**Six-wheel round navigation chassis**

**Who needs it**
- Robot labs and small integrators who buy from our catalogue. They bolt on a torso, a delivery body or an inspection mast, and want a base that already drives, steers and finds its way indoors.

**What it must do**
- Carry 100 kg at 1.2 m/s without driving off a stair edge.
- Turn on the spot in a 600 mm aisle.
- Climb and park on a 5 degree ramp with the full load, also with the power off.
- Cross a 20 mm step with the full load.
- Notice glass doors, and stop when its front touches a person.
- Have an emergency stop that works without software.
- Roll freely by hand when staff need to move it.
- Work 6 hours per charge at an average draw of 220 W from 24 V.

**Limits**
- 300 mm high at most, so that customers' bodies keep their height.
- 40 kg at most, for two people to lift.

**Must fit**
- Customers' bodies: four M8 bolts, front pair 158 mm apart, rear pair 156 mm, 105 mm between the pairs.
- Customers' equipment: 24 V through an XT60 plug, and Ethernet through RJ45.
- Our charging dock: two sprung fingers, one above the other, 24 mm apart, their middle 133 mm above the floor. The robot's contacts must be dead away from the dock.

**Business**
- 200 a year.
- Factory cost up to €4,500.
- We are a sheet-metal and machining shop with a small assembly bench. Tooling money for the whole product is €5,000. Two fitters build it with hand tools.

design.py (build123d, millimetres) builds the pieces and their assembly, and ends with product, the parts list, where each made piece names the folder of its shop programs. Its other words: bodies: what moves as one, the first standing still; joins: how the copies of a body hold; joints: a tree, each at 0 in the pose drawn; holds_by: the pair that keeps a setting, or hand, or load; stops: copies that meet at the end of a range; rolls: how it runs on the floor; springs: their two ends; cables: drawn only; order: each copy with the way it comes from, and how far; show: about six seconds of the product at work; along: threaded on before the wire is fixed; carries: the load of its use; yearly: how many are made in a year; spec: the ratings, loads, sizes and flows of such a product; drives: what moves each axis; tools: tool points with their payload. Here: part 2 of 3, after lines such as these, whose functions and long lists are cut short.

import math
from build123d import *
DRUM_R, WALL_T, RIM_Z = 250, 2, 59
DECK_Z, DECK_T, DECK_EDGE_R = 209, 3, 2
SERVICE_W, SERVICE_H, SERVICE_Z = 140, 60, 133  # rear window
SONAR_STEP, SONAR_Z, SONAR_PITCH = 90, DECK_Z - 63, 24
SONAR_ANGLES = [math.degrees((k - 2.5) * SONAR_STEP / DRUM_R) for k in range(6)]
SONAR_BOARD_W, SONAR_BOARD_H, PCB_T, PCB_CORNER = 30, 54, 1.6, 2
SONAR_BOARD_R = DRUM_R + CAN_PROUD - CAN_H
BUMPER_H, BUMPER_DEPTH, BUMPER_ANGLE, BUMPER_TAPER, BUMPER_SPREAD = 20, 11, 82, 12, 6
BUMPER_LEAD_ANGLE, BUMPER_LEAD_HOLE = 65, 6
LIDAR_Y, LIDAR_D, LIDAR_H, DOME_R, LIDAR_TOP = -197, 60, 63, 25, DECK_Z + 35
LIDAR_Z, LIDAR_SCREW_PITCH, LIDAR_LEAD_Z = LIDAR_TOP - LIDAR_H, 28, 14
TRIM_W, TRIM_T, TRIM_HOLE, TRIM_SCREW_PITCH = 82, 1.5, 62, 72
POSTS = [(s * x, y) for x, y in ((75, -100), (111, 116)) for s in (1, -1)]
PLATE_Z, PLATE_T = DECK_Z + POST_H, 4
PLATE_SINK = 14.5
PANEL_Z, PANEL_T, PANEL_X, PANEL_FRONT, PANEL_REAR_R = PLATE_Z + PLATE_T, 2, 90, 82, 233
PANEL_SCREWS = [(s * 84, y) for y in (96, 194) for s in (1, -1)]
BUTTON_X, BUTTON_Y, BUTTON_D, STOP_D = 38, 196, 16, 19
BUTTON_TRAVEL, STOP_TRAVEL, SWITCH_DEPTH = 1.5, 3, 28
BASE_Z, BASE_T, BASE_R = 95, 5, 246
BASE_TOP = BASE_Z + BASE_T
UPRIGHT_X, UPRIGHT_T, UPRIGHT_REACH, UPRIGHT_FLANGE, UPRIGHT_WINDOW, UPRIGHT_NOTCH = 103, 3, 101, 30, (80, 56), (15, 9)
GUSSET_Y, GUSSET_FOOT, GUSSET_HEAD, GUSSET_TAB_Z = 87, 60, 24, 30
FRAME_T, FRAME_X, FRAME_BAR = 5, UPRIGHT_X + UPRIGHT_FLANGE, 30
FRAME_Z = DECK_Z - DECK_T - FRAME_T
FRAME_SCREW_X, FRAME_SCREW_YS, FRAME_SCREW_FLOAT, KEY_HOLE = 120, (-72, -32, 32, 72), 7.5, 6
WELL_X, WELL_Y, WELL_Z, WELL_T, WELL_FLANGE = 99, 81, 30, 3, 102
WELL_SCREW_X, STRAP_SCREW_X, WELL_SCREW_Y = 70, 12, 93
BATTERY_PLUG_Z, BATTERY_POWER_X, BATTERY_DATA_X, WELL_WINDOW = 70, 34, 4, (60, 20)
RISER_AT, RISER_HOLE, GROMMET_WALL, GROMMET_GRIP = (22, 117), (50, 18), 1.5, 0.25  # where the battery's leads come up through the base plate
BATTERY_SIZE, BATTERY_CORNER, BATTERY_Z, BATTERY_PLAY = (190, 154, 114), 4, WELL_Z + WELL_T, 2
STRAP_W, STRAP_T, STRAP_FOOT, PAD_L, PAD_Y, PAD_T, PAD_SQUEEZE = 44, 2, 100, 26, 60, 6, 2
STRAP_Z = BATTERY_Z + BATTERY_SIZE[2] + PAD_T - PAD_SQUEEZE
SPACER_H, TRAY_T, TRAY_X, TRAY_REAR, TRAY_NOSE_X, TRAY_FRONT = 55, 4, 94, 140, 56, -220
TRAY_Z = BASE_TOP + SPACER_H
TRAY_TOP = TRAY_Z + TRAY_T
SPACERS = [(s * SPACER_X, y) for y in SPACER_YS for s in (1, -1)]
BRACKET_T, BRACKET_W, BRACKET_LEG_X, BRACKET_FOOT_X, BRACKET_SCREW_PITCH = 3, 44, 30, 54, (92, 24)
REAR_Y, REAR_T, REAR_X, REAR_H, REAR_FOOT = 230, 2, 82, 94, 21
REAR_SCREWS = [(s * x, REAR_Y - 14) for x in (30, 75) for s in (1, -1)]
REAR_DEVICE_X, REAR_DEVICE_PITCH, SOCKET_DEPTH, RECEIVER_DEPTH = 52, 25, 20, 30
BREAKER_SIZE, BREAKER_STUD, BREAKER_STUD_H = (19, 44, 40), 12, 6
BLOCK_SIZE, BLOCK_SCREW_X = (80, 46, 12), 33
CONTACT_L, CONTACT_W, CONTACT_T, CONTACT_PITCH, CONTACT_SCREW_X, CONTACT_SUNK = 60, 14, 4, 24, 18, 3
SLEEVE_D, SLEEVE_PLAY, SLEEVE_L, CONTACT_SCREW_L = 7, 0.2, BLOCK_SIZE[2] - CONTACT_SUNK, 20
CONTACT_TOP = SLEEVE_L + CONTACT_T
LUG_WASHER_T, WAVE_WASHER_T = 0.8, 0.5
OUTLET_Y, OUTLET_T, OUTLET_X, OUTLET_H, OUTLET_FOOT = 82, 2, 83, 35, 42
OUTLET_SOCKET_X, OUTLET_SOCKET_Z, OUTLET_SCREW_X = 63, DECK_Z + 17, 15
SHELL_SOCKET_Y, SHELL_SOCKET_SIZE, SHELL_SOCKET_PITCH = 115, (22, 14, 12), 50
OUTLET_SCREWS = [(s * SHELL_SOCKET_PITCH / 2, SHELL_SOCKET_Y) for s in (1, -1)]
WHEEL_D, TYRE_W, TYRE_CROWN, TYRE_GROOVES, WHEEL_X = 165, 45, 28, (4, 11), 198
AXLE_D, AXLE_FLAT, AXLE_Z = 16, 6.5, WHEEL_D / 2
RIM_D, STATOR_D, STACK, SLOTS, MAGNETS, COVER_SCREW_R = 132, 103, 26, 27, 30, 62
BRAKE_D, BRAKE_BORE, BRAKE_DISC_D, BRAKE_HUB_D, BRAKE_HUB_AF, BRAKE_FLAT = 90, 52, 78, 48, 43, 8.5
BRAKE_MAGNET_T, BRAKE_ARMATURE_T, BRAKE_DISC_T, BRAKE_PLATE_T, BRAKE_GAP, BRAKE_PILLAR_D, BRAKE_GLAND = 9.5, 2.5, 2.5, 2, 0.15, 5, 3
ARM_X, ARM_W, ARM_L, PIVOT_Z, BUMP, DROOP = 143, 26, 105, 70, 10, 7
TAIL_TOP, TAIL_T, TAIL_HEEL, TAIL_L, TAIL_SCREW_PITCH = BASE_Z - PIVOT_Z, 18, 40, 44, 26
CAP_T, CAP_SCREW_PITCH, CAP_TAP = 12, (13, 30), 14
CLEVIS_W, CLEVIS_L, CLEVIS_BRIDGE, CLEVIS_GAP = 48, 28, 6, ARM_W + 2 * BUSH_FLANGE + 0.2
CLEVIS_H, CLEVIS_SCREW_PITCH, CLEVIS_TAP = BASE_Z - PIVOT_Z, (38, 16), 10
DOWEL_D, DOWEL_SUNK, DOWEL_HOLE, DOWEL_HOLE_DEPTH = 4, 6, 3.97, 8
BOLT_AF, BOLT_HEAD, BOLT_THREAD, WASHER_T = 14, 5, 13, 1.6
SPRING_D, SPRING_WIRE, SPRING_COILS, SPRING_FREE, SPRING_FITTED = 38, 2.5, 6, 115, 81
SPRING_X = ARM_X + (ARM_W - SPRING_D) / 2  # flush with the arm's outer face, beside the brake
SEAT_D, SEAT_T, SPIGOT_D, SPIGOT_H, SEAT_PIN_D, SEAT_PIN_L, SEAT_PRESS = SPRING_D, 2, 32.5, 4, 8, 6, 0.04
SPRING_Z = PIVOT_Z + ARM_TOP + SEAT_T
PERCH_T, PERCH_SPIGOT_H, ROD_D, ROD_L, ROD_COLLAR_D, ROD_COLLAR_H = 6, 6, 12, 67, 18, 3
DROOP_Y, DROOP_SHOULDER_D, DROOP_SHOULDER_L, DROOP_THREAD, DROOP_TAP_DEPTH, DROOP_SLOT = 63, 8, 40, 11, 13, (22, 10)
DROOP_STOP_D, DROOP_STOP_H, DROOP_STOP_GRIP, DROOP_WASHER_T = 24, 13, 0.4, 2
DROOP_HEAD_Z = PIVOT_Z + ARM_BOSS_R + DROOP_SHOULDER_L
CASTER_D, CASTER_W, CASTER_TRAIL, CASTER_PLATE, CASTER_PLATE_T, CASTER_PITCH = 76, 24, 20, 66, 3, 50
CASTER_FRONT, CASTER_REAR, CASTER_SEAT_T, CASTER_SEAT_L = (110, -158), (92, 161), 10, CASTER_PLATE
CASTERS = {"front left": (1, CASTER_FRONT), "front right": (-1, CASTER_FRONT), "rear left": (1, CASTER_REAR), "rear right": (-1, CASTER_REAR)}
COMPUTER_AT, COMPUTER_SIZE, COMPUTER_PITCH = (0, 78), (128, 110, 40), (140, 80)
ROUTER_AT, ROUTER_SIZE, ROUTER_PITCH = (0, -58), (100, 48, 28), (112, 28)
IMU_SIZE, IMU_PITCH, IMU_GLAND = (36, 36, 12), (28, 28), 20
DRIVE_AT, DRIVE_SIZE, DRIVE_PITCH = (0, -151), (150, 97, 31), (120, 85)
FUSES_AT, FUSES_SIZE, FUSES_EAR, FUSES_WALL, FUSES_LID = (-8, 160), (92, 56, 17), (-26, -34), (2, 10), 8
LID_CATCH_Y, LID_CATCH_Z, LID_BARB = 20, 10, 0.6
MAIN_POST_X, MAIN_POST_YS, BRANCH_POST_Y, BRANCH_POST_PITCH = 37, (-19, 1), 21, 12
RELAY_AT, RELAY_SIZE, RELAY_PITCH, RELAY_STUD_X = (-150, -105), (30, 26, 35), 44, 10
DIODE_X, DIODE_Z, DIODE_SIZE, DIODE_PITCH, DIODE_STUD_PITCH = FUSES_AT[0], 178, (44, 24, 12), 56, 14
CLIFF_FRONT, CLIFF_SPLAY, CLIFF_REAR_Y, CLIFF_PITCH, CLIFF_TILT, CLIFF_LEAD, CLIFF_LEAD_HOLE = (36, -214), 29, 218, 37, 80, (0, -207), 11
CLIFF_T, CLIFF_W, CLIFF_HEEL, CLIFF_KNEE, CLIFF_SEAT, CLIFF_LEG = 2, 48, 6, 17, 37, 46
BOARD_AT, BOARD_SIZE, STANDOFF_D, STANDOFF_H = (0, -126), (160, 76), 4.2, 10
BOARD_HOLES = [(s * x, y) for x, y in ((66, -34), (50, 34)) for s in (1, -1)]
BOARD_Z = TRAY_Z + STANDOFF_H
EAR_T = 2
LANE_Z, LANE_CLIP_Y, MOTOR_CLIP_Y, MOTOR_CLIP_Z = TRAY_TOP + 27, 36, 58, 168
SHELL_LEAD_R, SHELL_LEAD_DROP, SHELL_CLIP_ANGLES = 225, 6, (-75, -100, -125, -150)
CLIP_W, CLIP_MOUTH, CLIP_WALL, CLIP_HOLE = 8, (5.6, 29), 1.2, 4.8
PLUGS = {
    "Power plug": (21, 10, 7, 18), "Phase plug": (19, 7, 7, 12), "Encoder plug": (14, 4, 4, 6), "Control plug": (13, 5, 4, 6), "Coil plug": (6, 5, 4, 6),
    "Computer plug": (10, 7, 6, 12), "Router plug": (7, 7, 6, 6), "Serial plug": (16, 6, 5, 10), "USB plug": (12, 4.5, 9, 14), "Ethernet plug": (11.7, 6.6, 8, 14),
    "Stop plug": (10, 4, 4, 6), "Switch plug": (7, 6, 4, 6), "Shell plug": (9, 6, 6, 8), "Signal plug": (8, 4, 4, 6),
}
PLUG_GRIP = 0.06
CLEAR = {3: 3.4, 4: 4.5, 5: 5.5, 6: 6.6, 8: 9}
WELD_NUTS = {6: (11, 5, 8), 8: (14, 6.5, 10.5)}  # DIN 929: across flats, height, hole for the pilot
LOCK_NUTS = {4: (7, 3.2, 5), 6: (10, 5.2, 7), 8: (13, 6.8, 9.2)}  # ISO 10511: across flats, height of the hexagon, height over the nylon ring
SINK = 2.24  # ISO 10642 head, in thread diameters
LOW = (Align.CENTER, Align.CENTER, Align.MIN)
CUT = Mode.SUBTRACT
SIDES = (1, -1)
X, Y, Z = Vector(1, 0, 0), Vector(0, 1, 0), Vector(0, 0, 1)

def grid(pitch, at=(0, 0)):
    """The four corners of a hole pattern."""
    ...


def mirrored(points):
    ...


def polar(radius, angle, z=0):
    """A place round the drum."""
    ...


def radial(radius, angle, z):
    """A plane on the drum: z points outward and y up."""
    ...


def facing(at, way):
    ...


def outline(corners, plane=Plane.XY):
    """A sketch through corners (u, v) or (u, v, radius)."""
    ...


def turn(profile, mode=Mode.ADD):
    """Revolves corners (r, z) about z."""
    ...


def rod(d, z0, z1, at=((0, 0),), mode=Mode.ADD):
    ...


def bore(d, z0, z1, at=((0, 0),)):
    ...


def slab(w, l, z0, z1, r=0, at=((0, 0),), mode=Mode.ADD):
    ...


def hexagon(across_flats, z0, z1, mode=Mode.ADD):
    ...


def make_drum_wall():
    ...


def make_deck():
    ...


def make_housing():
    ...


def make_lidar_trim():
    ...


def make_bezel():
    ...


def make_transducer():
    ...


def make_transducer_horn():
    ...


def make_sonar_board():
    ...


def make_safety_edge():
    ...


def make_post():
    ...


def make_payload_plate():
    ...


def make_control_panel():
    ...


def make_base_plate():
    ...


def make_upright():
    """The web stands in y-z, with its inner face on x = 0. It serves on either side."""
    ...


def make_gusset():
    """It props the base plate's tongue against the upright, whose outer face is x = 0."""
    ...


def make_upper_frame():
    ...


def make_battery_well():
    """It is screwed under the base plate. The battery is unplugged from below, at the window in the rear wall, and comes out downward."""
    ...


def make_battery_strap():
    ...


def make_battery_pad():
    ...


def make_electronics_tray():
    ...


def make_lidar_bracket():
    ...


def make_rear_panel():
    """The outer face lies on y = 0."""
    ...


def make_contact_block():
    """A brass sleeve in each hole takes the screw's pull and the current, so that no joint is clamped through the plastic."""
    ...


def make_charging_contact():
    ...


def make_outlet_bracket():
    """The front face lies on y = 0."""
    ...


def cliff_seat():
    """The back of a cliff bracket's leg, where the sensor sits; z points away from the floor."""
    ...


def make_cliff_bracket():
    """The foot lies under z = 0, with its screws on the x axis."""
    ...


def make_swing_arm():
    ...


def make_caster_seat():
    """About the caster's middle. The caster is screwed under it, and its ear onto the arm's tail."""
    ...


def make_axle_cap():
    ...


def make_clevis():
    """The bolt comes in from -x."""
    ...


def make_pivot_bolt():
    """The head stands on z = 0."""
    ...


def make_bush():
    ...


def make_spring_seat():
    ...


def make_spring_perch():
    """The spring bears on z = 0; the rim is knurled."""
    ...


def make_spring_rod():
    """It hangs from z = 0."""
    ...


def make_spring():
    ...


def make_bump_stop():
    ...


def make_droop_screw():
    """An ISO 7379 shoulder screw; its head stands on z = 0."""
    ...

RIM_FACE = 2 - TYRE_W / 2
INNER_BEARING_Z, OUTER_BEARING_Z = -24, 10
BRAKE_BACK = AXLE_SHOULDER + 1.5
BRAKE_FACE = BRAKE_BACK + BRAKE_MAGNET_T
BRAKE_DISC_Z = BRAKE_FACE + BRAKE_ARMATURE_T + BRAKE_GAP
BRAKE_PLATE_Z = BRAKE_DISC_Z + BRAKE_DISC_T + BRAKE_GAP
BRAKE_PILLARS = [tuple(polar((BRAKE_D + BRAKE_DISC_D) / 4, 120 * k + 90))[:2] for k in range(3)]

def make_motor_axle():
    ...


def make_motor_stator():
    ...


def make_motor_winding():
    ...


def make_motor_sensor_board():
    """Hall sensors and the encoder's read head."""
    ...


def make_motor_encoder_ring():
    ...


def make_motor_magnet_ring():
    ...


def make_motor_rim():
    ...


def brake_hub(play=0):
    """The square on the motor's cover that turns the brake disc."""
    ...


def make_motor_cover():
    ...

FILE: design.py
def make_brake_magnet():
    """With its pillars, its end plate and the gland of its lead."""
    r = BRAKE_D / 2
    with BuildPart() as magnet:
        turn([(10, BRAKE_BACK), (r, BRAKE_BACK, 1), (r, BRAKE_FACE), (10, BRAKE_FACE)])
        slab(4, AXLE_D, BRAKE_BACK, BRAKE_FACE, at=[(BRAKE_FLAT + 2, 0)])
        rod(BRAKE_PILLAR_D, BRAKE_FACE, BRAKE_PLATE_Z, BRAKE_PILLARS)
        add(Pos(Z=BRAKE_PLATE_Z) * make_ring(BRAKE_BORE, BRAKE_D, BRAKE_PLATE_T))
        with Locations(facing((-r, 0, BRAKE_BACK + BRAKE_MAGNET_T / 2), X)):
            Cylinder(3, 2 * BRAKE_GLAND)
    return magnet.part


def make_brake_armature():
    with BuildPart() as armature:
        add(make_ring(BRAKE_BORE, BRAKE_D, BRAKE_ARMATURE_T))
        bore(BRAKE_PILLAR_D + 0.2, 0, BRAKE_ARMATURE_T, BRAKE_PILLARS)
    return armature.part


def make_brake_disc():
    with BuildPart() as disc:
        rod(BRAKE_DISC_D, 0, BRAKE_DISC_T)
        extrude(brake_hub(0.04), BRAKE_DISC_T, mode=CUT)
    return disc.part


def make_motor_screw():
    with BuildPart() as screw:
        turn([(0, 0), (3.5, 0), (2, -1.5), (2, -10), (0, -10)])
        hexagon(2.5, -1.5, 0, CUT)
    return screw.part


def make_motor_seal():
    z = INNER_BEARING_Z - 6
    with BuildPart() as seal:
        turn([(15, z), (15, z + 5), (14, z + 5), (14, z + 1.2), (12, z + 1.2), (11.5, z + 4), (10, z + 4), (10, z + 3), (11, z)])
    return seal.part


def bearing_ring(inside, outside, width, outer):
    split = inside / 2 + 0.16 * (outside - inside)
    with BuildPart() as ring:
        rod(outside if outer else 2 * split, 0, width)
        bore(2 * split + 0.2 if outer else inside, 0, width)
    return ring.part


def make_motor_tyre():
    middle = WHEEL_D / 2 - TYRE_CROWN
    with BuildPart() as tyre:
        with BuildSketch(Plane.XZ):
            with Locations((middle, 0)):
                Circle(TYRE_CROWN)
            with Locations((RIM_D / 2, 0)):
                Rectangle(TYRE_CROWN, TYRE_W, align=(Align.MIN, Align.CENTER), mode=Mode.INTERSECT)
            with Locations(*[(middle + math.sqrt(TYRE_CROWN**2 - z**2), s * z) for z in TYRE_GROOVES for s in SIDES]):
                Rectangle(4, 2, mode=CUT)
        revolve(axis=Axis.Z)
    return tyre.part


# ================================================================ caster: the plate's top on z = 0, the wheel trails toward +x
CASTER_DROP = CASTER_D / 2 - BASE_Z


def make_caster_plate():
    with BuildPart() as plate:
        slab(CASTER_PLATE, CASTER_PLATE, -CASTER_PLATE_T, 0, 6)
        bore(CLEAR[6], -CASTER_PLATE_T, 0, grid((CASTER_PITCH, CASTER_PITCH)))
        turn([(0, -CASTER_PLATE_T), (25, -CASTER_PLATE_T), (23, -9), (6, -9), (6, -12.2), (15, -12.2), (13, -17), (0, -17)])
    return plate.part


def make_caster_fork():
    half = CASTER_W / 2 + 2
    with BuildPart() as fork:
        turn([(6.1, -9.1), (26, -9.1, 2), (26, -18), (23.5, -18), (23.5, -12.1), (6.1, -12.1)])
        cheek = [(-19, -15), (19, -15), (CASTER_TRAIL + 9, CASTER_DROP + 6, 10), (CASTER_TRAIL + 7, CASTER_DROP - 9, 6), (CASTER_TRAIL - 8, CASTER_DROP - 9, 6), (-19, -28, 10)]
        for s in SIDES:
            extrude(outline(cheek, Plane.XZ.offset(s * (half + 2))), 2.5, dir=Y * -s)
        with Locations(Location((CASTER_TRAIL, 0, CASTER_DROP), (90, 0, 0))):
            Cylinder(4, 2 * half + 8)
            with Locations((0, 0, half + 3.5), (0, 0, -half - 3.5)):
                Cylinder(6.5, 3)
            with Locations((0, 0, half + 0.05), (0, 0, -half - 0.05)):
                Cylinder(6, 3.9)
    return fork.part


def make_caster_hub():
    w = CASTER_W / 2
    half = [(4.05, w), (13, w), (14, w - 4), (25, w - 4), (26, w), (29, w), (29, 4), (31, 4)]
    with BuildPart() as hub:
        turn(half + [(u, -v) for u, v in half[::-1]])
    return hub.part


def make_caster_tread():
    r, w = CASTER_D / 2, CASTER_W / 2
    with BuildPart() as tread:
        turn([(29, -w), (r, -w, 3), (r, w, 3), (29, w), (29, 4), (31, 4), (31, -4), (29, -4)])
    return tread.part


# ================================================================ bought electrics
# Sockets of each unit: plug, mouth, the way that it faces
SOCKETS = {
    "Battery": {"power": ("Power plug", (BATTERY_POWER_X, BATTERY_SIZE[1] / 2, BATTERY_PLUG_Z - BATTERY_Z), Y), "data": ("Signal plug", (BATTERY_DATA_X, BATTERY_SIZE[1] / 2, BATTERY_PLUG_Z - BATTERY_Z), Y)},
    "Servo drive": {"left phase": ("Phase plug", (75, 16, 21), X), "left encoder": ("Encoder plug", (75, -5, 12), X), "control": ("Control plug", (75, -30, 13), X),
                    "right phase": ("Phase plug", (-75, 16, 21), -X), "right encoder": ("Encoder plug", (-75, -5, 12), -X), "power": ("Power plug", (-75, -30, 21), -X)},
    "Computer": {"lan": ("Ethernet plug", (0, -55, 18), -Y), "power": ("Computer plug", (-20, -55, 32), -Y), "serial": ("Serial plug", (20, -55, 32), -Y), "usb": ("USB plug", (32, -55, 7), -Y)},
    "Router": {"lan": ("Ethernet plug", (0, 24, 18), Y), "lidar": ("Ethernet plug", (36, 24, 18), Y), "user": ("Ethernet plug", (-36, 24, 18), Y), "power": ("Router plug", (-50, 0, 18), -X)},
    "Relay": {"coil": ("Coil plug", (0, RELAY_SIZE[1] / 2, 28), Y)},
    "Cliff sensor": {"lead": ("Signal plug", (0, 0, 12), Z)},
    "Shell socket": {"lead": ("Shell plug", (0, 0, SHELL_SOCKET_SIZE[2]), Z)},
    "Stop switch": {"lead": ("Stop plug", (0, 0, -SWITCH_DEPTH), -Z)},
    "Push switch": {"lead": ("Switch plug", (0, 0, -SWITCH_DEPTH), -Z)},
    "Ethernet outlet": {"lead": ("Ethernet plug", (0, 0, -26), -Z)},
}


def plug_nose(kind, grip=0):
    """The keyed end that goes into the socket."""
    w, h, depth, _ = PLUGS[kind]
    with BuildPart(mode=Mode.PRIVATE) as nose:
        slab(w + grip, h, -depth, 0)
        slab(w / 3, 1.2, -depth, 0, at=[(0, h / 2 + 0.6)])
    return nose.part


def make_plug(kind):
    w, h, _, length = PLUGS[kind]
    with BuildPart() as plug:
        slab(w + 2, h + 3, 0, length, 1)
        chamfer(plug.edges().group_by(Axis.Z)[-1], 0.8)
        add(plug_nose(kind, PLUG_GRIP))
    return plug.part


def sockets(ports):
    for kind, at, way in ports:
        with Locations(facing(at, way)):
            add(plug_nose(kind), mode=CUT)


def cased(size, pitch, d):
    """A case on a flange with four screw holes."""
    slab(max(size[0], pitch[0] + 12), max(size[1], pitch[1] + 12), 0, EAR_T, 4)
    slab(min(size[0], pitch[0] - 12) if pitch[1] < size[1] - 15 else size[0], size[1] if pitch[1] < size[1] - 15 else pitch[1] - 12, 0, size[2], 4)
    bore(CLEAR[d], 0, EAR_T, grid(pitch))


def make_battery():
    with BuildPart() as battery:
        Box(*BATTERY_SIZE, align=LOW)
        fillet(battery.edges(), BATTERY_CORNER)
        sockets(SOCKETS["Battery"].values())
    return battery.part


def make_computer():
    w, l, h = COMPUTER_SIZE
    with BuildPart() as computer:
        cased(COMPUTER_SIZE, COMPUTER_PITCH, 4)
        slab(5, l - 12, h - 6, h, at=[(9 * k, 6) for k in range(-6, 7)], mode=CUT)  # cooling fins
        sockets([*SOCKETS["Computer"].values(), ("Ethernet plug", (-40, -l / 2, 18), -Y), ("USB plug", (49, -l / 2, 7), -Y)])
    return computer.part


def make_router():
    with BuildPart() as router:
        cased(ROUTER_SIZE, ROUTER_PITCH, 4)
        sockets([*SOCKETS["Router"].values(), *[("Ethernet plug", (s * 18, ROUTER_SIZE[1] / 2, 18), Y) for s in SIDES]])
    return router.part


def make_servo_drive():
    w, l, h = DRIVE_SIZE
    with BuildPart() as drive:
        slab(w, l, 0, h, 3)
        slab(14, 14, EAR_T, h, at=grid((DRIVE_PITCH[0], l - 12)), mode=CUT)
        bore(CLEAR[4], 0, EAR_T, grid(DRIVE_PITCH))
        slab(w - 50, 4, h - 4, h, at=[(0, 8 * k) for k in range(-4, 5)], mode=CUT)
        sockets(SOCKETS["Servo drive"].values())
    return drive.part


def make_inertial_unit():
    w, l, h = IMU_SIZE
    with BuildPart() as unit:
        slab(w, l, 0, EAR_T + 1, 4)
        turn([(0, 0), (15, 0), (15, h, 1.5), (0, h)])
        with Locations(facing((IMU_GLAND - 6, 0, h / 2), X)):
            Cylinder(2.5, 6, align=LOW)
        bore(CLEAR[3], 0, h, grid(IMU_PITCH))
    return unit.part


# Studs of the fuse block, from its middle, and the way that each lug points. Each takes one lug, in a walled bay of its own.
BRANCHES = ("minus charger", "control", "minus control", "charge", "user", "minus user", "minus dock")
MAIN_POSTS = {
    "minus battery": ((MAIN_POST_X, MAIN_POST_YS[0]), -Y), "plus": ((MAIN_POST_X, MAIN_POST_YS[1]), X),
    "minus drive": ((-MAIN_POST_X, MAIN_POST_YS[0]), -X), "drive": ((-MAIN_POST_X, MAIN_POST_YS[1]), -X),
}
BRANCH_POSTS = {name: (((k - 3) * BRANCH_POST_PITCH, BRANCH_POST_Y), Y) for k, name in enumerate(BRANCHES)}
MAIN_STUD_D, BRANCH_STUD_D, POST_STUD_H = 6, 4, 9


def make_fuse_block():
    (w, l, h), (wall, rise) = FUSES_SIZE, FUSES_WALL
    row, bay = BRANCH_POST_Y - 8, MAIN_POST_X - 10
    with BuildPart() as block:
        slab(w, l, 0, h, 3)
        slab(12, 24, 0, EAR_T, 5, [(x, y - math.copysign(6, y)) for x, y in FUSES_EARS])
        bore(CLEAR[4], 0, EAR_T, FUSES_EARS)
        rod(MAIN_STUD_D, h, h + POST_STUD_H, [at for at, _ in MAIN_POSTS.values()])
        rod(BRANCH_STUD_D, h, h + POST_STUD_H, [at for at, _ in BRANCH_POSTS.values()])
        slab(w, wall, h, h + rise, at=[(0, row)])
        slab(wall, l / 2 - row, h, h + rise, at=[((k - 3.5) * BRANCH_POST_PITCH, (l / 2 + row) / 2) for k in range(len(BRANCHES) + 1)])
        slab(wall, l / 2 + row, h, h + rise, at=mirrored([(bay, (row - l / 2) / 2)]))
        slab(w / 2 - bay, wall, h, h + rise, at=mirrored([((w / 2 + bay) / 2, sum(MAIN_POST_YS) / 2)]))
        slab(2 * bay, wall, h, h + rise, at=[(0, (wall - l) / 2)])
        slab(41, 12, h, h + 8, 1, [(0, MAIN_POST_YS[0] + 2)])  # the drive's bolt-down fuse
        slab(5, 19, h, h + 13, 1, [(k * BRANCH_POST_PITCH, MAIN_POST_YS[1]) for k in (-1, 0, 1)])  # blade fuses
        slab(2 * LID_BARB + 0.4, 8.4, LID_CATCH_Z - 3.5, LID_CATCH_Z, at=mirrored([(w / 2, LID_CATCH_Y)]), mode=CUT)
    return block.part


def make_fuse_lid():
    """It rests on the walls, covers every stud and fuse, and snaps to the block's ends."""
    w, l, h = FUSES_SIZE
    x, catch = w / 2, LID_CATCH_Z - h - FUSES_WALL[1] - 0.1
    arm = [(x - 1, 3), (x + 1.5, 3), (x + 1.5, catch - 3), (x + 0.1, catch - 3), (x - LID_BARB, catch - 0.5), (x - LID_BARB, catch), (x + 0.1, catch), (x + 0.1, 0), (x - 1, 0)]
    with BuildPart() as lid:
        slab(w, l, 0, FUSES_LID, 3)
        fillet(lid.edges().group_by(Axis.Z)[-1], 1.5)
        slab(w - 4, l - 4, 0, FUSES_LID - 2, 1, mode=CUT)
        for s in SIDES:
            extrude(outline([(s * u, v) for u, v in arm], Plane.XZ.offset(-LID_CATCH_Y)), 4, both=True)
    return lid.part


def make_relay():
    w, l, h = RELAY_SIZE
    with BuildPart() as relay:
        slab(w, l, 0, h, 3)
        slab(RELAY_PITCH + 12, 12, 0, EAR_T, 5)
        rod(MAIN_STUD_D, h, h + POST_STUD_H, mirrored([(RELAY_STUD_X, 0)]))
        slab(FUSES_WALL[0], l, h, h + FUSES_WALL[1])
        bore(CLEAR[4], 0, EAR_T, mirrored([(RELAY_PITCH / 2, 0)]))
        sockets(SOCKETS["Relay"].values())
    return relay.part


def make_charge_diode():
    """Its outer studs are the anodes of the charging socket and the dock contact; the middle one goes to the charge fuse."""
    w, l, h = DIODE_SIZE
    with BuildPart() as diode:
        slab(w, l, 0, h, 2)
        slab(DIODE_PITCH + 12, 12, 0, EAR_T, 5)
        rod(BRANCH_STUD_D, h, h + POST_STUD_H, [(k * DIODE_STUD_PITCH, 0) for k in (-1, 0, 1)])
        slab(FUSES_WALL[0], l, h, h + FUSES_WALL[1], at=mirrored([(DIODE_STUD_PITCH / 2, 0)]))
        bore(CLEAR[4], 0, EAR_T, DIODE_EARS)
    return diode.part


def make_shell_socket():
    w, l, h = SHELL_SOCKET_SIZE
    with BuildPart() as socket:
        slab(w, l, 0, h, 2)
        slab(SHELL_SOCKET_PITCH + 12, 12, 0, EAR_T, 5)
        bore(CLEAR[4], 0, EAR_T, mirrored([(SHELL_SOCKET_PITCH / 2, 0)]))
        sockets(SOCKETS["Shell socket"].values())
    return socket.part


def make_cliff_sensor():
    with BuildPart() as sensor:
        slab(29, 13, 0, 12, 1)
        slab(CLIFF_PITCH + 7.5, 7.5, 0, EAR_T, 3.5)
        rod(7, -CLIFF_T, 0, mirrored([(8, 0)]))  # lenses
        bore(CLEAR[3], 0, EAR_T, CLIFF_EARS)
        sockets(SOCKETS["Cliff sensor"].values())
    return sensor.part


def make_breaker():
    """It snaps into the panel, whose face is z = 0."""
    w, l, depth = BREAKER_SIZE
    with BuildPart() as breaker:
        slab(w + 3, l + 3, 0, 2, 1.5)
        slab(w, l, -depth, 0)
        extrude(outline([(-16, 2), (16, 2), (16, 5.5), (0, 3.2), (-16, 3.2)], Plane.YZ), 7, both=True)
        for s in SIDES:
            extrude(outline([(s * l / 2, -REAR_T - 0.05), (s * (l / 2 + 0.7), -REAR_T - 0.05), (s * l / 2, -9)], Plane.YZ), 3, both=True)
        rod(MAIN_STUD_D, -depth - BREAKER_STUD_H, -depth, [(0, s * BREAKER_STUD) for s in SIDES])
    return breaker.part


def make_charging_socket():
    """Its two female contacts lie sunk in the insulator; the pins are on the charger's plug."""
    with BuildPart() as socket:
        turn([(0, -SOCKET_DEPTH), (5, -SOCKET_DEPTH), (5, -14), (BUTTON_D / 2, -14), (BUTTON_D / 2, 0), (9.5, 0), (9.5, 2), (8, 2), (8, 6), (6.8, 6), (6.8, -2), (5.6, -2), (5.6, 5), (0, 5)])
        bore(2.6, -8, 5, mirrored([(3, 0)]))
        slab(2, 3, -2, 5, at=[(0, 5.6)], mode=CUT)  # key
    return socket.part


def make_dock_receiver():
    """It sees the dock's infrared beams, by which the robot backs in."""
    with BuildPart() as receiver:
        turn([(0, -RECEIVER_DEPTH), (3, -RECEIVER_DEPTH), (3, -24), (BUTTON_D / 2, -24), (BUTTON_D / 2, 0), (9.5, 0), (9.5, 2), (6.5, 2), (6.5, 6, 3.5), (0, 6)])
    return receiver.part


def outlet(depth):
    """A panel socket behind the panel, whose back is z = 0."""
    slab(2 * OUTLET_SCREW_X + 8, 12, -8, 0, 3)
    slab(22, 16, -depth, 0, 2)
    slab(20.6, 12.6, 0, OUTLET_T, 1.5)
    bore(3, -8, 0, mirrored([(OUTLET_SCREW_X, 0)]))


def make_ethernet_outlet():
    with BuildPart() as socket:
        outlet(26)
        sockets([*SOCKETS["Ethernet outlet"].values(), ("Ethernet plug", (0, 0, OUTLET_T), Z)])
    return socket.part


def make_power_outlet():
    with BuildPart() as socket:
        outlet(20)
        extrude(outline([(-7.9, -4.1), (5.3, -4.1), (7.9, -1.5), (7.9, 1.5), (5.3, 4.1), (-7.9, 4.1)], Plane.XY.offset(OUTLET_T)), -8, mode=CUT)  # XT60
    return socket.part


def make_lidar_body():
    shoulder = LIDAR_H - DOME_R
    with BuildPart() as body:
        turn([(0, 0), (LIDAR_D / 2, 0, 1), (LIDAR_D / 2, shoulder - 8, 3), (DOME_R + 1, shoulder), (0, shoulder)])
        with Locations(facing((0, 0, LIDAR_LEAD_Z), X)):  # glands of its two leads
            Cylinder(4.5, LIDAR_D + 12)
        bore(3, 0, 7, LIDAR_SCREWS)
    return body.part


def make_lidar_dome():
    with BuildPart() as dome:
        Sphere(DOME_R, arc_size1=0, align=LOW)
    return dome.part


def make_stop_switch():
    with BuildPart() as switch:
        turn([(0, -SWITCH_DEPTH), (8.5, -SWITCH_DEPTH), (8.5, -16), (STOP_D / 2, -16), (STOP_D / 2, 0), (11, 0), (11, 4.5), (10.3, 5.2), (7.6, 5.2), (7.6, -6 - STOP_TRAVEL), (0, -6 - STOP_TRAVEL)])
        sockets(SOCKETS["Stop switch"].values())
    return switch.part


def make_stop_mushroom():
    with BuildPart() as mushroom:
        with BuildSketch(Plane.XZ):
            with BuildLine():
                Polyline((0, 15), (0, -6), (7.5, -6), (7.5, 8.4), (12.6, 8.4), (13, 9), (13, 10.2))
                TangentArc((0, 15), (13, 10.2), tangent=(1, 0))
            make_face()
        revolve(axis=Axis.Z)
    return mushroom.part


def make_push_switch():
    with BuildPart() as switch:
        turn([(0, -SWITCH_DEPTH), (7, -SWITCH_DEPTH), (7, -16), (BUTTON_D / 2, -16), (BUTTON_D / 2, 0), (9.2, 0), (9.2, 0.8), (7.6, 2), (6.1, 2), (6.1, -5 - BUTTON_TRAVEL), (0, -5 - BUTTON_TRAVEL)])
        sockets(SOCKETS["Push switch"].values())
    return switch.part


def make_push_button():
    with BuildPart() as button:
        turn([(0, -5), (6, -5), (6, 2.2, 0.5), (0, 2.2)])
    return button.part


# ================================================================ standard parts
def make_cap_screw(d, length):
    head, key = {3: (5.5, 2.5), 4: (7, 3), 5: (8.5, 4), 6: (10, 5), 8: (13, 6)}[d]
    with BuildPart() as screw:
        turn([(0, -length), (0.4 * d, -length), (d / 2, 0.1 * d - length), (d / 2, 0), (head / 2, 0), (head / 2, 0.9 * d), (head / 2 - 0.1 * d, d), (0, d)])
        hexagon(key, 0.45 * d, d, CUT)
    return screw.part


def make_button_screw(d, length):
    head, key = {3: (5.7, 2), 4: (7.6, 2.5), 5: (9.5, 3), 6: (10.5, 4)}[d]
    height = 0.55 * d
    with BuildPart() as screw:
        with BuildSketch(Plane.XZ):
            with BuildLine():
                Polyline((0.2 * head + 0.3, height), (0, height), (0, -length), (0.4 * d, -length), (d / 2, 0.1 * d - length), (d / 2, 0), (head / 2, 0), (head / 2, 0.15 * height))
                RadiusArc((0.2 * head + 0.3, height), (head / 2, 0.15 * height), 0.55 * head)
            make_face()
        revolve(axis=Axis.Z)
        hexagon(key, 0.35 * height, height, CUT)
    return screw.part


def make_sunk_screw(d, length):
    head, key = SINK * d, {4: 2.5, 6: 4, 8: 5}[d]
    with BuildPart() as screw:
        turn([(0, -length), (0.4 * d, -length), (d / 2, 0.1 * d - length), (d / 2, (d - head) / 2), (head / 2, 0), (0, 0)])
        hexagon(key, -0.44 * d, 0, CUT)
    return screw.part


def make_nut(d, across_flats, height):
    with BuildPart() as nut:
        hexagon(across_flats, 0, height)
        r, edge = across_flats / 2, 0.05 * across_flats
        turn([(d / 2, 0), (r, 0), (1.16 * r, edge), (1.16 * r, height - edge), (r, height), (d / 2, height)], Mode.INTERSECT)
    return nut.part


def make_lock_nut(d):
    across_flats, height, top = LOCK_NUTS[d]
    with BuildPart() as nut:
        add(make_nut(d, across_flats, height))
        turn([(d / 2, height), (0.47 * across_flats, height), (0.4 * across_flats, top), (d / 2, top)])
    return nut.part


def make_weld_nut(d):
    across_flats, height, hole = WELD_NUTS[d]
    with BuildPart() as nut:
        hexagon(across_flats, 0, height)
        rod(hole - 0.2, -0.8, 0)
        bore(d, -0.8, height)
    return nut.part


def make_ring(inside, outside, height):
    """A washer or sleeve."""
    with BuildPart() as ring:
        rod(outside, 0, height)
        bore(inside, 0, height)
    return ring.part


def make_cable_clip():
    """It stands on the sheet at z = 0, and the cables run along x. Its gate is drawn shut"""
    height, length = CLIP_MOUTH
    r, catch = CLIP_HOLE / 2, -UPRIGHT_T - 0.3
    with BuildPart() as clip:
        slab(CLIP_W, height + 2 * CLIP_WALL, 0, length + 2 * CLIP_WALL, 0.5)
        slab(CLIP_W, height, CLIP_WALL, length + CLIP_WALL, mode=CUT)
        turn([(0, 0), (r - 0.1, 0), (r - 0.1, catch), (r + 0.5, catch), (r + 0.5, catch - 0.5), (r - 0.7, catch - 3.5), (0, catch - 3.5)])
        slab(1.8, 2 * CLIP_HOLE, catch - 3.5, 0, mode=CUT)
    return clip.part


def make_grommet():
    """The wall's show face is z = 0."""
    r = BUMPER_LEAD_HOLE / 2 + 0.25
    with BuildPart() as grommet:
        turn([(1.5, -0.1), (r - 0.4, -0.1), (r, -0.5), (r, -WALL_T), (4.5, -WALL_T), (4.5, -WALL_T - 1.5, 0.5), (1.5, -WALL_T - 1.5)])
    return grommet.part


def make_plate_grommet(length, width):
    """For a hole or slot of this size in a plate whose top is z = 0."""
    with BuildPart() as grommet:
        for grown, z0, z1, mode in ((GROMMET_GRIP, -BASE_T, 0, Mode.ADD), (1, 0, GROMMET_WALL, Mode.ADD), (-GROMMET_WALL, -BASE_T, GROMMET_WALL, CUT)):
            with BuildSketch(Plane.XY.offset(z0)):
                SlotOverall(length + 2 * grown, width + 2 * grown) if length > width else Circle(width / 2 + grown)
            extrude(amount=z1 - z0, mode=mode)
    return grommet.part


def make_lead_clip():
    """It sticks under z = 0, and the lead runs along x."""
    with BuildPart() as clip:
        slab(16, 16, -1.5, 0, 2)
        slab(6, 7, -SHELL_LEAD_DROP - 3.5, 0)
        with Locations(facing((0, 0, -SHELL_LEAD_DROP), X)):
            Cylinder(2.2, 6, mode=CUT)
    return clip.part


def make_spacer():
    with BuildPart() as spacer:
        hexagon(8, 0, SPACER_H)
        rod(5, -7, 0)
        bore(5, SPACER_H - 10, SPACER_H)
    return spacer.part


def make_standoff():
    with BuildPart() as standoff:
        rod(STANDOFF_D, 0, STANDOFF_H)
        bore(3, 0, STANDOFF_H)
    return standoff.part


def make_dowel():
    r = DOWEL_D / 2
    with BuildPart() as dowel:
        turn([(0, 0), (r - 0.4, 0), (r, 0.4), (r, 9.6), (r - 0.4, 10), (0, 10)])
    return dowel.part


def make_control_board():
    with BuildPart() as board:
        slab(*BOARD_SIZE, 0, PCB_T, PCB_CORNER)
        bore(3.2, 0, PCB_T, BOARD_HOLES)
    return board.part


# ================================================================ hole patterns
TRIM_SCREWS = grid((TRIM_SCREW_PITCH, TRIM_SCREW_PITCH), (0, LIDAR_Y))
LIDAR_SCREWS = grid((LIDAR_SCREW_PITCH, LIDAR_SCREW_PITCH))
BRACKET_SCREWS = grid(BRACKET_SCREW_PITCH, (0, LIDAR_Y))
FRAME_SCREWS = mirrored([(FRAME_SCREW_X, y) for y in FRAME_SCREW_YS])
AXLE_CLAMPS, ROD_PLACES, DROOP_SCREWS = mirrored([(ARM_X, 0)]), mirrored([(SPRING_X, 0)]), mirrored([(ARM_X, DROOP_Y)])
WELL_SCREWS, STRAP_SCREWS = grid((2 * WELL_SCREW_X, 2 * WELL_SCREW_Y)), grid((2 * STRAP_SCREW_X, 2 * WELL_SCREW_Y))
CONTACT_SCREWS = grid((2 * CONTACT_SCREW_X, CONTACT_PITCH))
COVER_SCREWS = [tuple(polar(COVER_SCREW_R, 60 * k))[:2] for k in range(6)]
CASTER_PLACES = [(side * x, y) for side, (x, y) in CASTERS.values()]
FRONT_CASTER_SCREWS = [p for at in CASTER_PLACES[:2] for p in grid((CASTER_PITCH, CASTER_PITCH), at)]
REAR_CASTER_SCREWS = [p for at in CASTER_PLACES[2:] for p in grid((CASTER_PITCH, CASTER_PITCH), at)]
CASTER_SCREWS = FRONT_CASTER_SCREWS + REAR_CASTER_SCREWS

TAIL_YS = [CASTER_REAR[1] + s * TAIL_SCREW_PITCH / 2 for s in SIDES]
TAIL_TAPS, TAIL_SCREWS = [(0, y - ARM_L) for y in TAIL_YS], [(s * ARM_X, y) for s in SIDES for y in TAIL_YS]
SEAT_EAR, DROOP_TAP = [(ARM_X - CASTER_REAR[0], y - CASTER_REAR[1]) for y in TAIL_YS], (0, DROOP_Y - ARM_L)
SEAT_PINS = mirrored([(ARM_X - SPRING_X, -ARM_L)])  # the inner one takes the spring seat, so the arm serves on either side
CLEVIS_SCREWS = [p for s in SIDES for p in grid(CLEVIS_SCREW_PITCH, (s * ARM_X, ARM_L))]
DOWELS = [(s * ARM_X + k * CLEVIS_SCREW_PITCH[0] / 2, ARM_L) for s in SIDES for k in SIDES]
CLIFF_EARS, DIODE_EARS = mirrored([(CLIFF_PITCH / 2, 0)]), mirrored([(DIODE_PITCH / 2, 0)])
CLIFFS = {"cliff left": (*CLIFF_FRONT, CLIFF_SPLAY), "cliff right": (-CLIFF_FRONT[0], CLIFF_FRONT[1], -CLIFF_SPLAY), "cliff rear": (0, CLIFF_REAR_Y, 180)}
CLIFF_SCREWS = [tuple(Vector(x, y) + polar(ear, angle + 90))[:2] for x, y, angle in CLIFFS.values() for ear, _ in CLIFF_EARS]
RELAY_SCREWS = [(RELAY_AT[0] + s * RELAY_PITCH / 2, RELAY_AT[1]) for s in SIDES]
FUSES_EARS = [(s * FUSES_EAR[0], s * FUSES_EAR[1]) for s in SIDES]
FUSE_SCREWS = [(FUSES_AT[0] + x, FUSES_AT[1] + y) for x, y in FUSES_EARS]
DRIVE_SCREWS, BLOCK_SCREWS = grid(DRIVE_PITCH, DRIVE_AT), mirrored([(BLOCK_SCREW_X, 0)])
BASE_UNIT_SCREWS = DRIVE_SCREWS + FUSE_SCREWS + RELAY_SCREWS + REAR_SCREWS
TRAY_UNIT_SCREWS = grid(COMPUTER_PITCH, COMPUTER_AT) + grid(ROUTER_PITCH, ROUTER_AT)
BOARD_SCREWS = [(BOARD_AT[0] + x, BOARD_AT[1] + y) for x, y in BOARD_HOLES]
# Screws of the board, drive and computer that a key reaches through the upper frame's cross bars
UNDER_FRAME = [(x, y) for x, y in BOARD_SCREWS + DRIVE_SCREWS + TRAY_UNIT_SCREWS if any(abs(y - post[1]) < FRAME_BAR / 2 for post in POSTS)]
BASE_TAPS = {5: WELL_SCREWS + SPACERS, 4: BASE_UNIT_SCREWS + STRAP_SCREWS, 3: CLIFF_SCREWS}
TRAY_TAPS = {4: TRAY_UNIT_SCREWS + BRACKET_SCREWS, 3: grid(IMU_PITCH)}

# ================================================================ places
HANDED = [Rot(Z=0), Rot(Z=180)]
PIVOTS = [Pos(s * ARM_X, ARM_L, PIVOT_Z) for s in SIDES]
CLEVISES = [pivot * hand for pivot, hand in zip(PIVOTS, HANDED[::-1])]  # the bolts' heads lie outward
CLIPS = [*[((s * UPRIGHT_X, k * LANE_CLIP_Y, LANE_Z), X * -s) for s in SIDES for k in SIDES], *[((s * (UPRIGHT_X + UPRIGHT_T), -MOTOR_CLIP_Y, MOTOR_CLIP_Z), X * s) for s in SIDES]]
HUBS = [hand * Location((WHEEL_X, 0, AXLE_Z), (0, 90, 0)) for hand in HANDED]
SWIVELS = [Pos(x, y, BASE_Z) * Rot(Z=90) for x, y in CASTER_PLACES]
CASTER_AXLES = [swivel * Location((CASTER_TRAIL, 0, CASTER_DROP), (90, 0, 0)) for swivel in SWIVELS]
EYES = [(a, SONAR_Z + s * SONAR_PITCH / 2) for a in SONAR_ANGLES for s in SIDES]
SERVICE = Location(Plane((0, REAR_Y, SERVICE_Z), x_dir=X, z_dir=Y))
OUTLETS = [facing((s * OUTLET_SOCKET_X, OUTLET_Y + OUTLET_T, OUTLET_SOCKET_Z), -Y) for s in SIDES]
PANEL_TOP = PANEL_Z + PANEL_T
CHARGING_SOCKET, DOCK_RECEIVER = [SERVICE * Pos(-REAR_DEVICE_X, s * REAR_DEVICE_PITCH / 2) for s in SIDES]
CLIFF_BRACKETS = [Pos(x, y, BASE_Z) * Rot(Z=angle) for x, y, angle in CLIFFS.values()]
DIODE = facing((DIODE_X, REAR_Y - REAR_T, DIODE_Z), -Y)
UNITS = {
    "Battery": [Pos(0, 0, BATTERY_Z)],
    "Servo drive": [Pos(*DRIVE_AT, BASE_TOP)],
    "Computer": [Pos(*COMPUTER_AT, TRAY_TOP)],
    "Router": [Pos(*ROUTER_AT, TRAY_TOP)],
    "Relay": [Pos(*RELAY_AT, BASE_TOP)],
    "Cliff sensor": [bracket * Location(cliff_seat()) for bracket in CLIFF_BRACKETS],
    "Shell socket": [Pos(0, SHELL_SOCKET_Y, FRAME_Z + FRAME_T + OUTLET_T)],
    "Stop switch": [Pos(0, BUTTON_Y, PANEL_TOP)],
    "Push switch": [Pos(s * BUTTON_X, BUTTON_Y, PANEL_TOP) for s in SIDES],
    "Ethernet outlet": [OUTLETS[1]],
}
# Every plug by its kind: the unit that it sits in, the socket's name, its place
PLUGGED = {kind: [(f"{unit}-{n}", port, place * facing(at, way)) for unit, ports in SOCKETS.items() for n, place in enumerate(UNITS[unit], 1) for port, (k, at, way) in ports.items() if k == kind] for kind in PLUGS}


def copies(piece, places):
    return [place * piece for place in places]


def plugged(kind):
    return copies(make_plug(kind), [place for *_, place in PLUGGED[kind]])


def down(points, z):
    """Places of screws that go in from above."""
    return [Pos(x, y, z) for x, y in points]


def up(points, z):
    return [facing((x, y, z), -Z) for x, y in points]


if __name__ == "__main__":
    assembly = Compound(children=[
        Pos(0, 0, BASE_Z) * make_base_plate(),  # Base plate-1
        *copies(make_upright(), [hand * Pos(UPRIGHT_X, 0, BASE_TOP) for hand in HANDED]),  # Upright
        *copies(make_gusset(), [Pos(s * (UPRIGHT_X + UPRIGHT_T), GUSSET_Y, BASE_TOP) * hand for s, hand in zip(SIDES, HANDED)]),  # Gusset
        Pos(0, 0, FRAME_Z) * make_upper_frame(),  # Upper frame-1
        *copies(make_sunk_screw(6, 16), down(FRAME_SCREWS, FRAME_Z + FRAME_T)),  # Frame screw
        *copies(make_lock_nut(6), up(FRAME_SCREWS, FRAME_Z - UPRIGHT_T)),  # Frame nut
        *copies(make_weld_nut(8), up(POSTS, FRAME_Z)),  # Post nut
        *copies(make_weld_nut(6), down(FRONT_CASTER_SCREWS, BASE_TOP)),  # Caster nut
        *copies(make_caster_plate(), down(CASTER_PLACES, BASE_Z)),  # Caster plate
        *copies(make_caster_fork(), SWIVELS),  # Caster fork
        *copies(make_caster_hub(), CASTER_AXLES),  # Caster hub
        *copies(make_caster_tread(), CASTER_AXLES),  # Caster tread
        *copies(make_button_screw(6, 14), up(CASTER_SCREWS, BASE_Z - CASTER_PLATE_T)),  # Caster screw
        *copies(make_caster_seat(), [place * hand for place, hand in zip(down(CASTER_PLACES[2:], BASE_Z), HANDED)]),  # Caster seat
        *copies(make_cap_screw(8, 25), down(TAIL_SCREWS, BASE_Z + CASTER_SEAT_T)),  # Tail screw
        *copies(make_clevis(), CLEVISES),  # Clevis
        *copies(make_dowel(), down(DOWELS, BASE_Z - DOWEL_SUNK)),  # Clevis dowel
        *copies(make_cap_screw(5, 12), down(CLEVIS_SCREWS, BASE_TOP)),  # Clevis screw
        *copies(make_pivot_bolt(), [clevis * facing((-CLEVIS_W / 2, 0, 0), -X) for clevis in CLEVISES]),  # Pivot bolt
        *copies(make_ring(8.4, 16, WASHER_T), [clevis * facing((CLEVIS_W / 2, 0, 0), X) for clevis in CLEVISES]),  # Pivot washer
        *copies(make_lock_nut(8), [clevis * facing((CLEVIS_W / 2 + WASHER_T, 0, 0), X) for clevis in CLEVISES]),  # Pivot nut
        *copies(make_swing_arm(), PIVOTS),  # Swing arm
        *copies(make_bush(), [pivot * facing((s * ARM_W / 2, 0, 0), X * s) for pivot in PIVOTS for s in SIDES]),  # Pivot bush
        *copies(make_axle_cap(), down(AXLE_CLAMPS, AXLE_Z - AXLE_FLAT - CAP_T)),  # Axle cap
        *copies(make_cap_screw(6, 25), up([p for at in AXLE_CLAMPS for p in grid(CAP_SCREW_PITCH, at)], AXLE_Z - AXLE_FLAT - CAP_T)),  # Axle cap screw
        *copies(make_spring_seat(), down(ROD_PLACES, SPRING_Z - SEAT_T)),  # Spring seat
        *copies(make_spring(), down(ROD_PLACES, SPRING_Z)),  # Suspension spring
        *copies(make_spring_perch(), down(ROD_PLACES, SPRING_Z + SPRING_FITTED)),  # Spring perch
        *copies(make_nut(12, 18, 6), down(ROD_PLACES, SPRING_Z + SPRING_FITTED + PERCH_T)),  # Perch nut
        *copies(make_spring_rod(), down(ROD_PLACES, FRAME_Z)),  # Spring rod
        *copies(make_sunk_screw(6, 16), down(ROD_PLACES, FRAME_Z + FRAME_T)),  # Rod screw
        *copies(make_bump_stop(), down(ROD_PLACES, FRAME_Z - ROD_L)),  # Bump stop
        *copies(make_droop_screw(), down(DROOP_SCREWS, DROOP_HEAD_Z)),  # Droop screw
        *copies(make_ring(8.4, DROOP_STOP_D, DROOP_WASHER_T), up(DROOP_SCREWS, DROOP_HEAD_Z)),  # Droop washer
        *copies(make_ring(DROOP_SHOULDER_D - DROOP_STOP_GRIP, DROOP_STOP_D, DROOP_STOP_H), up(DROOP_SCREWS, DROOP_HEAD_Z - DROOP_WASHER_T)),  # Droop stop
        *copies(make_motor_axle(), HUBS),  # Motor axle
        *copies(make_motor_stator(), HUBS),  # Motor stator
        *copies(make_motor_winding(), HUBS),  # Motor winding
        *copies(make_motor_sensor_board(), HUBS),  # Motor sensor board
        *copies(bearing_ring(20, 42, 12, False), [hub * Pos(Z=INNER_BEARING_Z) for hub in HUBS]),  # Cover bearing inner ring
        *copies(bearing_ring(20, 42, 12, True), [hub * Pos(Z=INNER_BEARING_Z) for hub in HUBS]),  # Cover bearing outer ring
        *copies(bearing_ring(15, 32, 9, False), [hub * Pos(Z=OUTER_BEARING_Z) for hub in HUBS]),  # Rim bearing inner ring
        *copies(bearing_ring(15, 32, 9, True), [hub * Pos(Z=OUTER_BEARING_Z) for hub in HUBS]),  # Rim bearing outer ring
        *copies(make_motor_magnet_ring(), HUBS),  # Motor magnet ring
        *copies(make_motor_rim(), HUBS),  # Motor rim
        *copies(make_motor_cover(), HUBS),  # Motor cover
        *copies(make_motor_encoder_ring(), HUBS),  # Motor encoder ring
        *copies(make_motor_seal(), HUBS),  # Motor seal
        *copies(make_motor_screw(), [hub * place for hub in HUBS for place in up(COVER_SCREWS, RIM_FACE - 2.5)]),  # Motor cover screw
        *copies(make_motor_tyre(), HUBS),  # Tyre
        *copies(make_brake_magnet(), HUBS),  # Brake magnet
        *copies(make_brake_armature(), [hub * Pos(Z=BRAKE_FACE) for hub in HUBS]),  # Brake armature
        *copies(make_brake_disc(), [hub * Pos(Z=BRAKE_DISC_Z) for hub in HUBS]),  # Brake disc
        Pos(0, 0, WELL_Z) * make_battery_well(),  # Battery well-1
        *copies(make_button_screw(5, 8), up(WELL_SCREWS, BASE_Z - WELL_T)),  # Well screw
        UNITS["Battery"][0] * make_battery(),  # Battery-1
        *copies(make_battery_pad(), down([(0, s * PAD_Y) for s in SIDES], STRAP_Z - PAD_T)),  # Battery pad
        Pos(0, 0, BASE_TOP) * make_battery_strap(),  # Battery strap-1
        *copies(make_button_screw(4, 6), down(STRAP_SCREWS, BASE_TOP + STRAP_T)),  # Strap screw
        UNITS["Servo drive"][0] * make_servo_drive(),  # Servo drive-1
        Pos(*FUSES_AT, BASE_TOP) * make_fuse_block(),  # Fuse block-1
        Pos(*FUSES_AT, BASE_TOP + FUSES_SIZE[2] + FUSES_WALL[1]) * make_fuse_lid(),  # Fuse block lid-1
        UNITS["Relay"][0] * make_relay(),  # Relay-1
        Pos(*RISER_AT, BASE_TOP) * make_plate_grommet(*RISER_HOLE),  # Battery grommet-1
        *copies(make_plate_grommet(CLIFF_LEAD_HOLE, CLIFF_LEAD_HOLE), down([CLIFF_LEAD], BASE_TOP) + down([CLIFF_LEAD], TRAY_TOP)),  # Cliff lead grommet
        Pos(0, REAR_Y, BASE_TOP) * make_rear_panel(),  # Rear panel-1
        *copies(make_button_screw(4, 8), down(BASE_UNIT_SCREWS, BASE_TOP + EAR_T)),  # Base unit screw
        *copies(make_cliff_bracket(), CLIFF_BRACKETS),  # Cliff bracket
        *copies(make_button_screw(3, 6), up(CLIFF_SCREWS, BASE_Z - CLIFF_T)),  # Cliff bracket screw
        *copies(make_cliff_sensor(), UNITS["Cliff sensor"]),  # Cliff sensor
        *copies(make_button_screw(3, 5), [sensor * p for sensor in UNITS["Cliff sensor"] for p in down(CLIFF_EARS, EAR_T)]),  # Cliff sensor screw
        SERVICE * make_contact_block(),  # Contact block-1
        *copies(make_sunk_screw(4, 20), [SERVICE * p for p in down(BLOCK_SCREWS, BLOCK_SIZE[2])]),  # Block screw
        *copies(make_lock_nut(4), [SERVICE * p for p in up(BLOCK_SCREWS, -REAR_T)]),  # Block nut
        *copies(make_charging_contact(), [SERVICE * Pos(0, s * CONTACT_PITCH / 2, SLEEVE_L) for s in SIDES]),  # Charging contact
        *copies(make_sunk_screw(4, CONTACT_SCREW_L), [SERVICE * p for p in down(CONTACT_SCREWS, CONTACT_TOP)]),  # Contact screw
        *copies(make_ring(4.3, SLEEVE_D, SLEEVE_L), [SERVICE * p for p in down(CONTACT_SCREWS, 0)]),  # Contact sleeve
        *copies(make_ring(4.3, 9, LUG_WASHER_T), [SERVICE * p for p in up(CONTACT_SCREWS, 0)]),  # Contact washer
        *copies(make_ring(4.3, 9, WAVE_WASHER_T), [SERVICE * p for p in up(CONTACT_SCREWS, -LUG_WASHER_T)]),  # Contact spring washer
        *copies(make_nut(4, 7, 3.2), [SERVICE * p for p in up(CONTACT_SCREWS, -LUG_WASHER_T - WAVE_WASHER_T)]),  # Contact nut
        SERVICE * Pos(X=REAR_DEVICE_X) * make_breaker(),  # Breaker-1
        CHARGING_SOCKET * make_charging_socket(),  # Charging socket-1
        DOCK_RECEIVER * make_dock_receiver(),  # Dock receiver-1
        DIODE * make_charge_diode(),  # Charge diode-1
        *copies(make_button_screw(4, 10), [DIODE * p for p in up(DIODE_EARS, -REAR_T)]),  # Diode screw
        *copies(make_lock_nut(4), [DIODE * p for p in down(DIODE_EARS, EAR_T)]),  # Diode nut
        *copies(make_spacer(), down(SPACERS, BASE_TOP)),  # Tray spacer
        Pos(0, 0, TRAY_Z) * make_electronics_tray(),  # Electronics tray-1
        *copies(make_button_screw(5, 10), down(SPACERS, TRAY_TOP)),  # Tray screw
        UNITS["Computer"][0] * make_computer(),  # Computer-1
        UNITS["Router"][0] * make_router(),  # Router-1
        *copies(make_button_screw(4, 6), down(TRAY_UNIT_SCREWS, TRAY_TOP + EAR_T)),  # Tray unit screw
        Pos(0, 0, TRAY_TOP) * make_inertial_unit(),  # Inertial unit-1
        *copies(make_button_screw(3, 6), down(grid(IMU_PITCH), TRAY_TOP + EAR_T + 1)),  # Inertial unit screw
        *copies(make_standoff(), down(BOARD_SCREWS, TRAY_Z)),  # Board standoff
        Pos(*BOARD_AT, BOARD_Z) * make_control_board(),  # Control board-1
        *copies(make_button_screw(3, 6), down(BOARD_SCREWS, BOARD_Z + PCB_T)),  # Board screw
        Pos(0, LIDAR_Y, TRAY_TOP) * make_lidar_bracket(),  # Lidar bracket-1
        *copies(make_button_screw(4, 8), down(BRACKET_SCREWS, TRAY_TOP + BRACKET_T)),  # Bracket screw
        Pos(0, LIDAR_Y, LIDAR_Z) * make_lidar_body(),  # Lidar body-1
        Pos(0, LIDAR_Y, LIDAR_TOP - DOME_R) * make_lidar_dome(),  # Lidar dome-1
        *copies(make_button_screw(3, 8), [Pos(Y=LIDAR_Y) * p for p in up(LIDAR_SCREWS, LIDAR_Z - BRACKET_T)]),  # Lidar screw
        Pos(0, OUTLET_Y, FRAME_Z + FRAME_T) * make_outlet_bracket(),  # Outlet bracket-1
        UNITS["Shell socket"][0] * make_shell_socket(),  # Shell socket-1
        *copies(make_button_screw(4, 8), down(OUTLET_SCREWS, FRAME_Z + FRAME_T + OUTLET_T + EAR_T)),  # Outlet bracket screw
        OUTLETS[0] * make_power_outlet(),  # Power outlet-1
        OUTLETS[1] * make_ethernet_outlet(),  # Ethernet outlet-1
        *copies(make_button_screw(3, 8), [place * Pos(s * OUTLET_SCREW_X, 0, OUTLET_T) for place in OUTLETS for s in SIDES]),  # Outlet screw
        Pos(0, 0, RIM_Z) * make_drum_wall(),  # Drum wall-1
        Pos(0, 0, DECK_Z - DECK_T) * make_deck(),  # Deck-1
        Pos(0, 0, DECK_Z) * make_housing(),  # Rear housing-1
        Pos(0, 0, RIM_Z) * make_safety_edge(),  # Safety edge-1
        Location(radial(DRUM_R, BUMPER_LEAD_ANGLE, RIM_Z + BUMPER_H / 2)) * make_grommet(),  # Lead grommet-1
        *copies(make_cable_clip(), [facing(at, way) for at, way in CLIPS]),  # Cable clip
        *copies(make_lead_clip(), [Pos(polar(SHELL_LEAD_R, a, DECK_Z - DECK_T)) * Rot(Z=a) for a in SHELL_CLIP_ANGLES]),  # Shell lead clip
        *copies(make_bezel(), [Location(radial(DRUM_R, a, z)) for a, z in EYES]),  # Sonar bezel
        *copies(make_transducer(), [Location(radial(SONAR_BOARD_R, a, z)) for a, z in EYES]),  # Transducer
        *copies(make_transducer_horn(), [Location(radial(SONAR_BOARD_R, a, z)) for a, z in EYES]),  # Transducer horn
        *copies(make_sonar_board(), [Location(radial(SONAR_BOARD_R, a, SONAR_Z)) * Rot(Y=180) for a in SONAR_ANGLES]),  # Sonar board
        Pos(0, LIDAR_Y, DECK_Z) * make_lidar_trim(),  # Lidar trim-1
        *copies(make_button_screw(3, 6), down(TRIM_SCREWS, DECK_Z + TRIM_T)),  # Trim screw
        *copies(make_post(), down(POSTS, DECK_Z)),  # Post
        Pos(0, 0, PLATE_Z) * make_payload_plate(),  # Payload plate-1
        *copies(make_sunk_screw(8, 16), down(POSTS, PANEL_Z + (SINK * 8 - PLATE_SINK) / 2)),  # Plate screw
        Pos(0, 0, PANEL_Z) * make_control_panel(),  # Control panel-1
        *copies(make_button_screw(4, 6), down(PANEL_SCREWS, PANEL_TOP)),  # Panel screw
        UNITS["Stop switch"][0] * make_stop_switch(),  # Stop switch-1
        UNITS["Stop switch"][0] * make_stop_mushroom(),  # Stop mushroom-1
        Pos(0, BUTTON_Y, PANEL_Z - 3) * make_nut(STOP_D, 22, 3),  # Stop switch nut-1
        *copies(make_push_switch(), UNITS["Push switch"]),  # Push switch
        *copies(make_push_button(), UNITS["Push switch"]),  # Push button
        *copies(make_nut(BUTTON_D, 19, 3), [*down(mirrored([(BUTTON_X, BUTTON_Y)]), PANEL_Z - 3), *[place * Pos(Z=-REAR_T - 3) for place in (CHARGING_SOCKET, DOCK_RECEIVER)]]),  # Panel nut
        *plugged("Power plug"),  # Power plug
        *plugged("Phase plug"),  # Phase plug
        *plugged("Encoder plug"),  # Encoder plug
        *plugged("Control plug"),  # Control plug
        *plugged("Coil plug"),  # Coil plug
        *plugged("Computer plug"),  # Computer plug
        *plugged("Router plug"),  # Router plug
        *plugged("Serial plug"),  # Serial plug
        *plugged("USB plug"),  # USB plug
        *plugged("Ethernet plug"),  # Ethernet plug
        *plugged("Stop plug"),  # Stop plug
        *plugged("Switch plug"),  # Switch plug
        *plugged("Shell plug"),  # Shell plug
        *plugged("Signal plug"),  # Signal plug
    ])


# ================================================================ harness
RED, DARK, GREY, BLUE = "red rubber", "black rubber", "grey rubber", "blue rubber"
HANDS = ("left", "right")
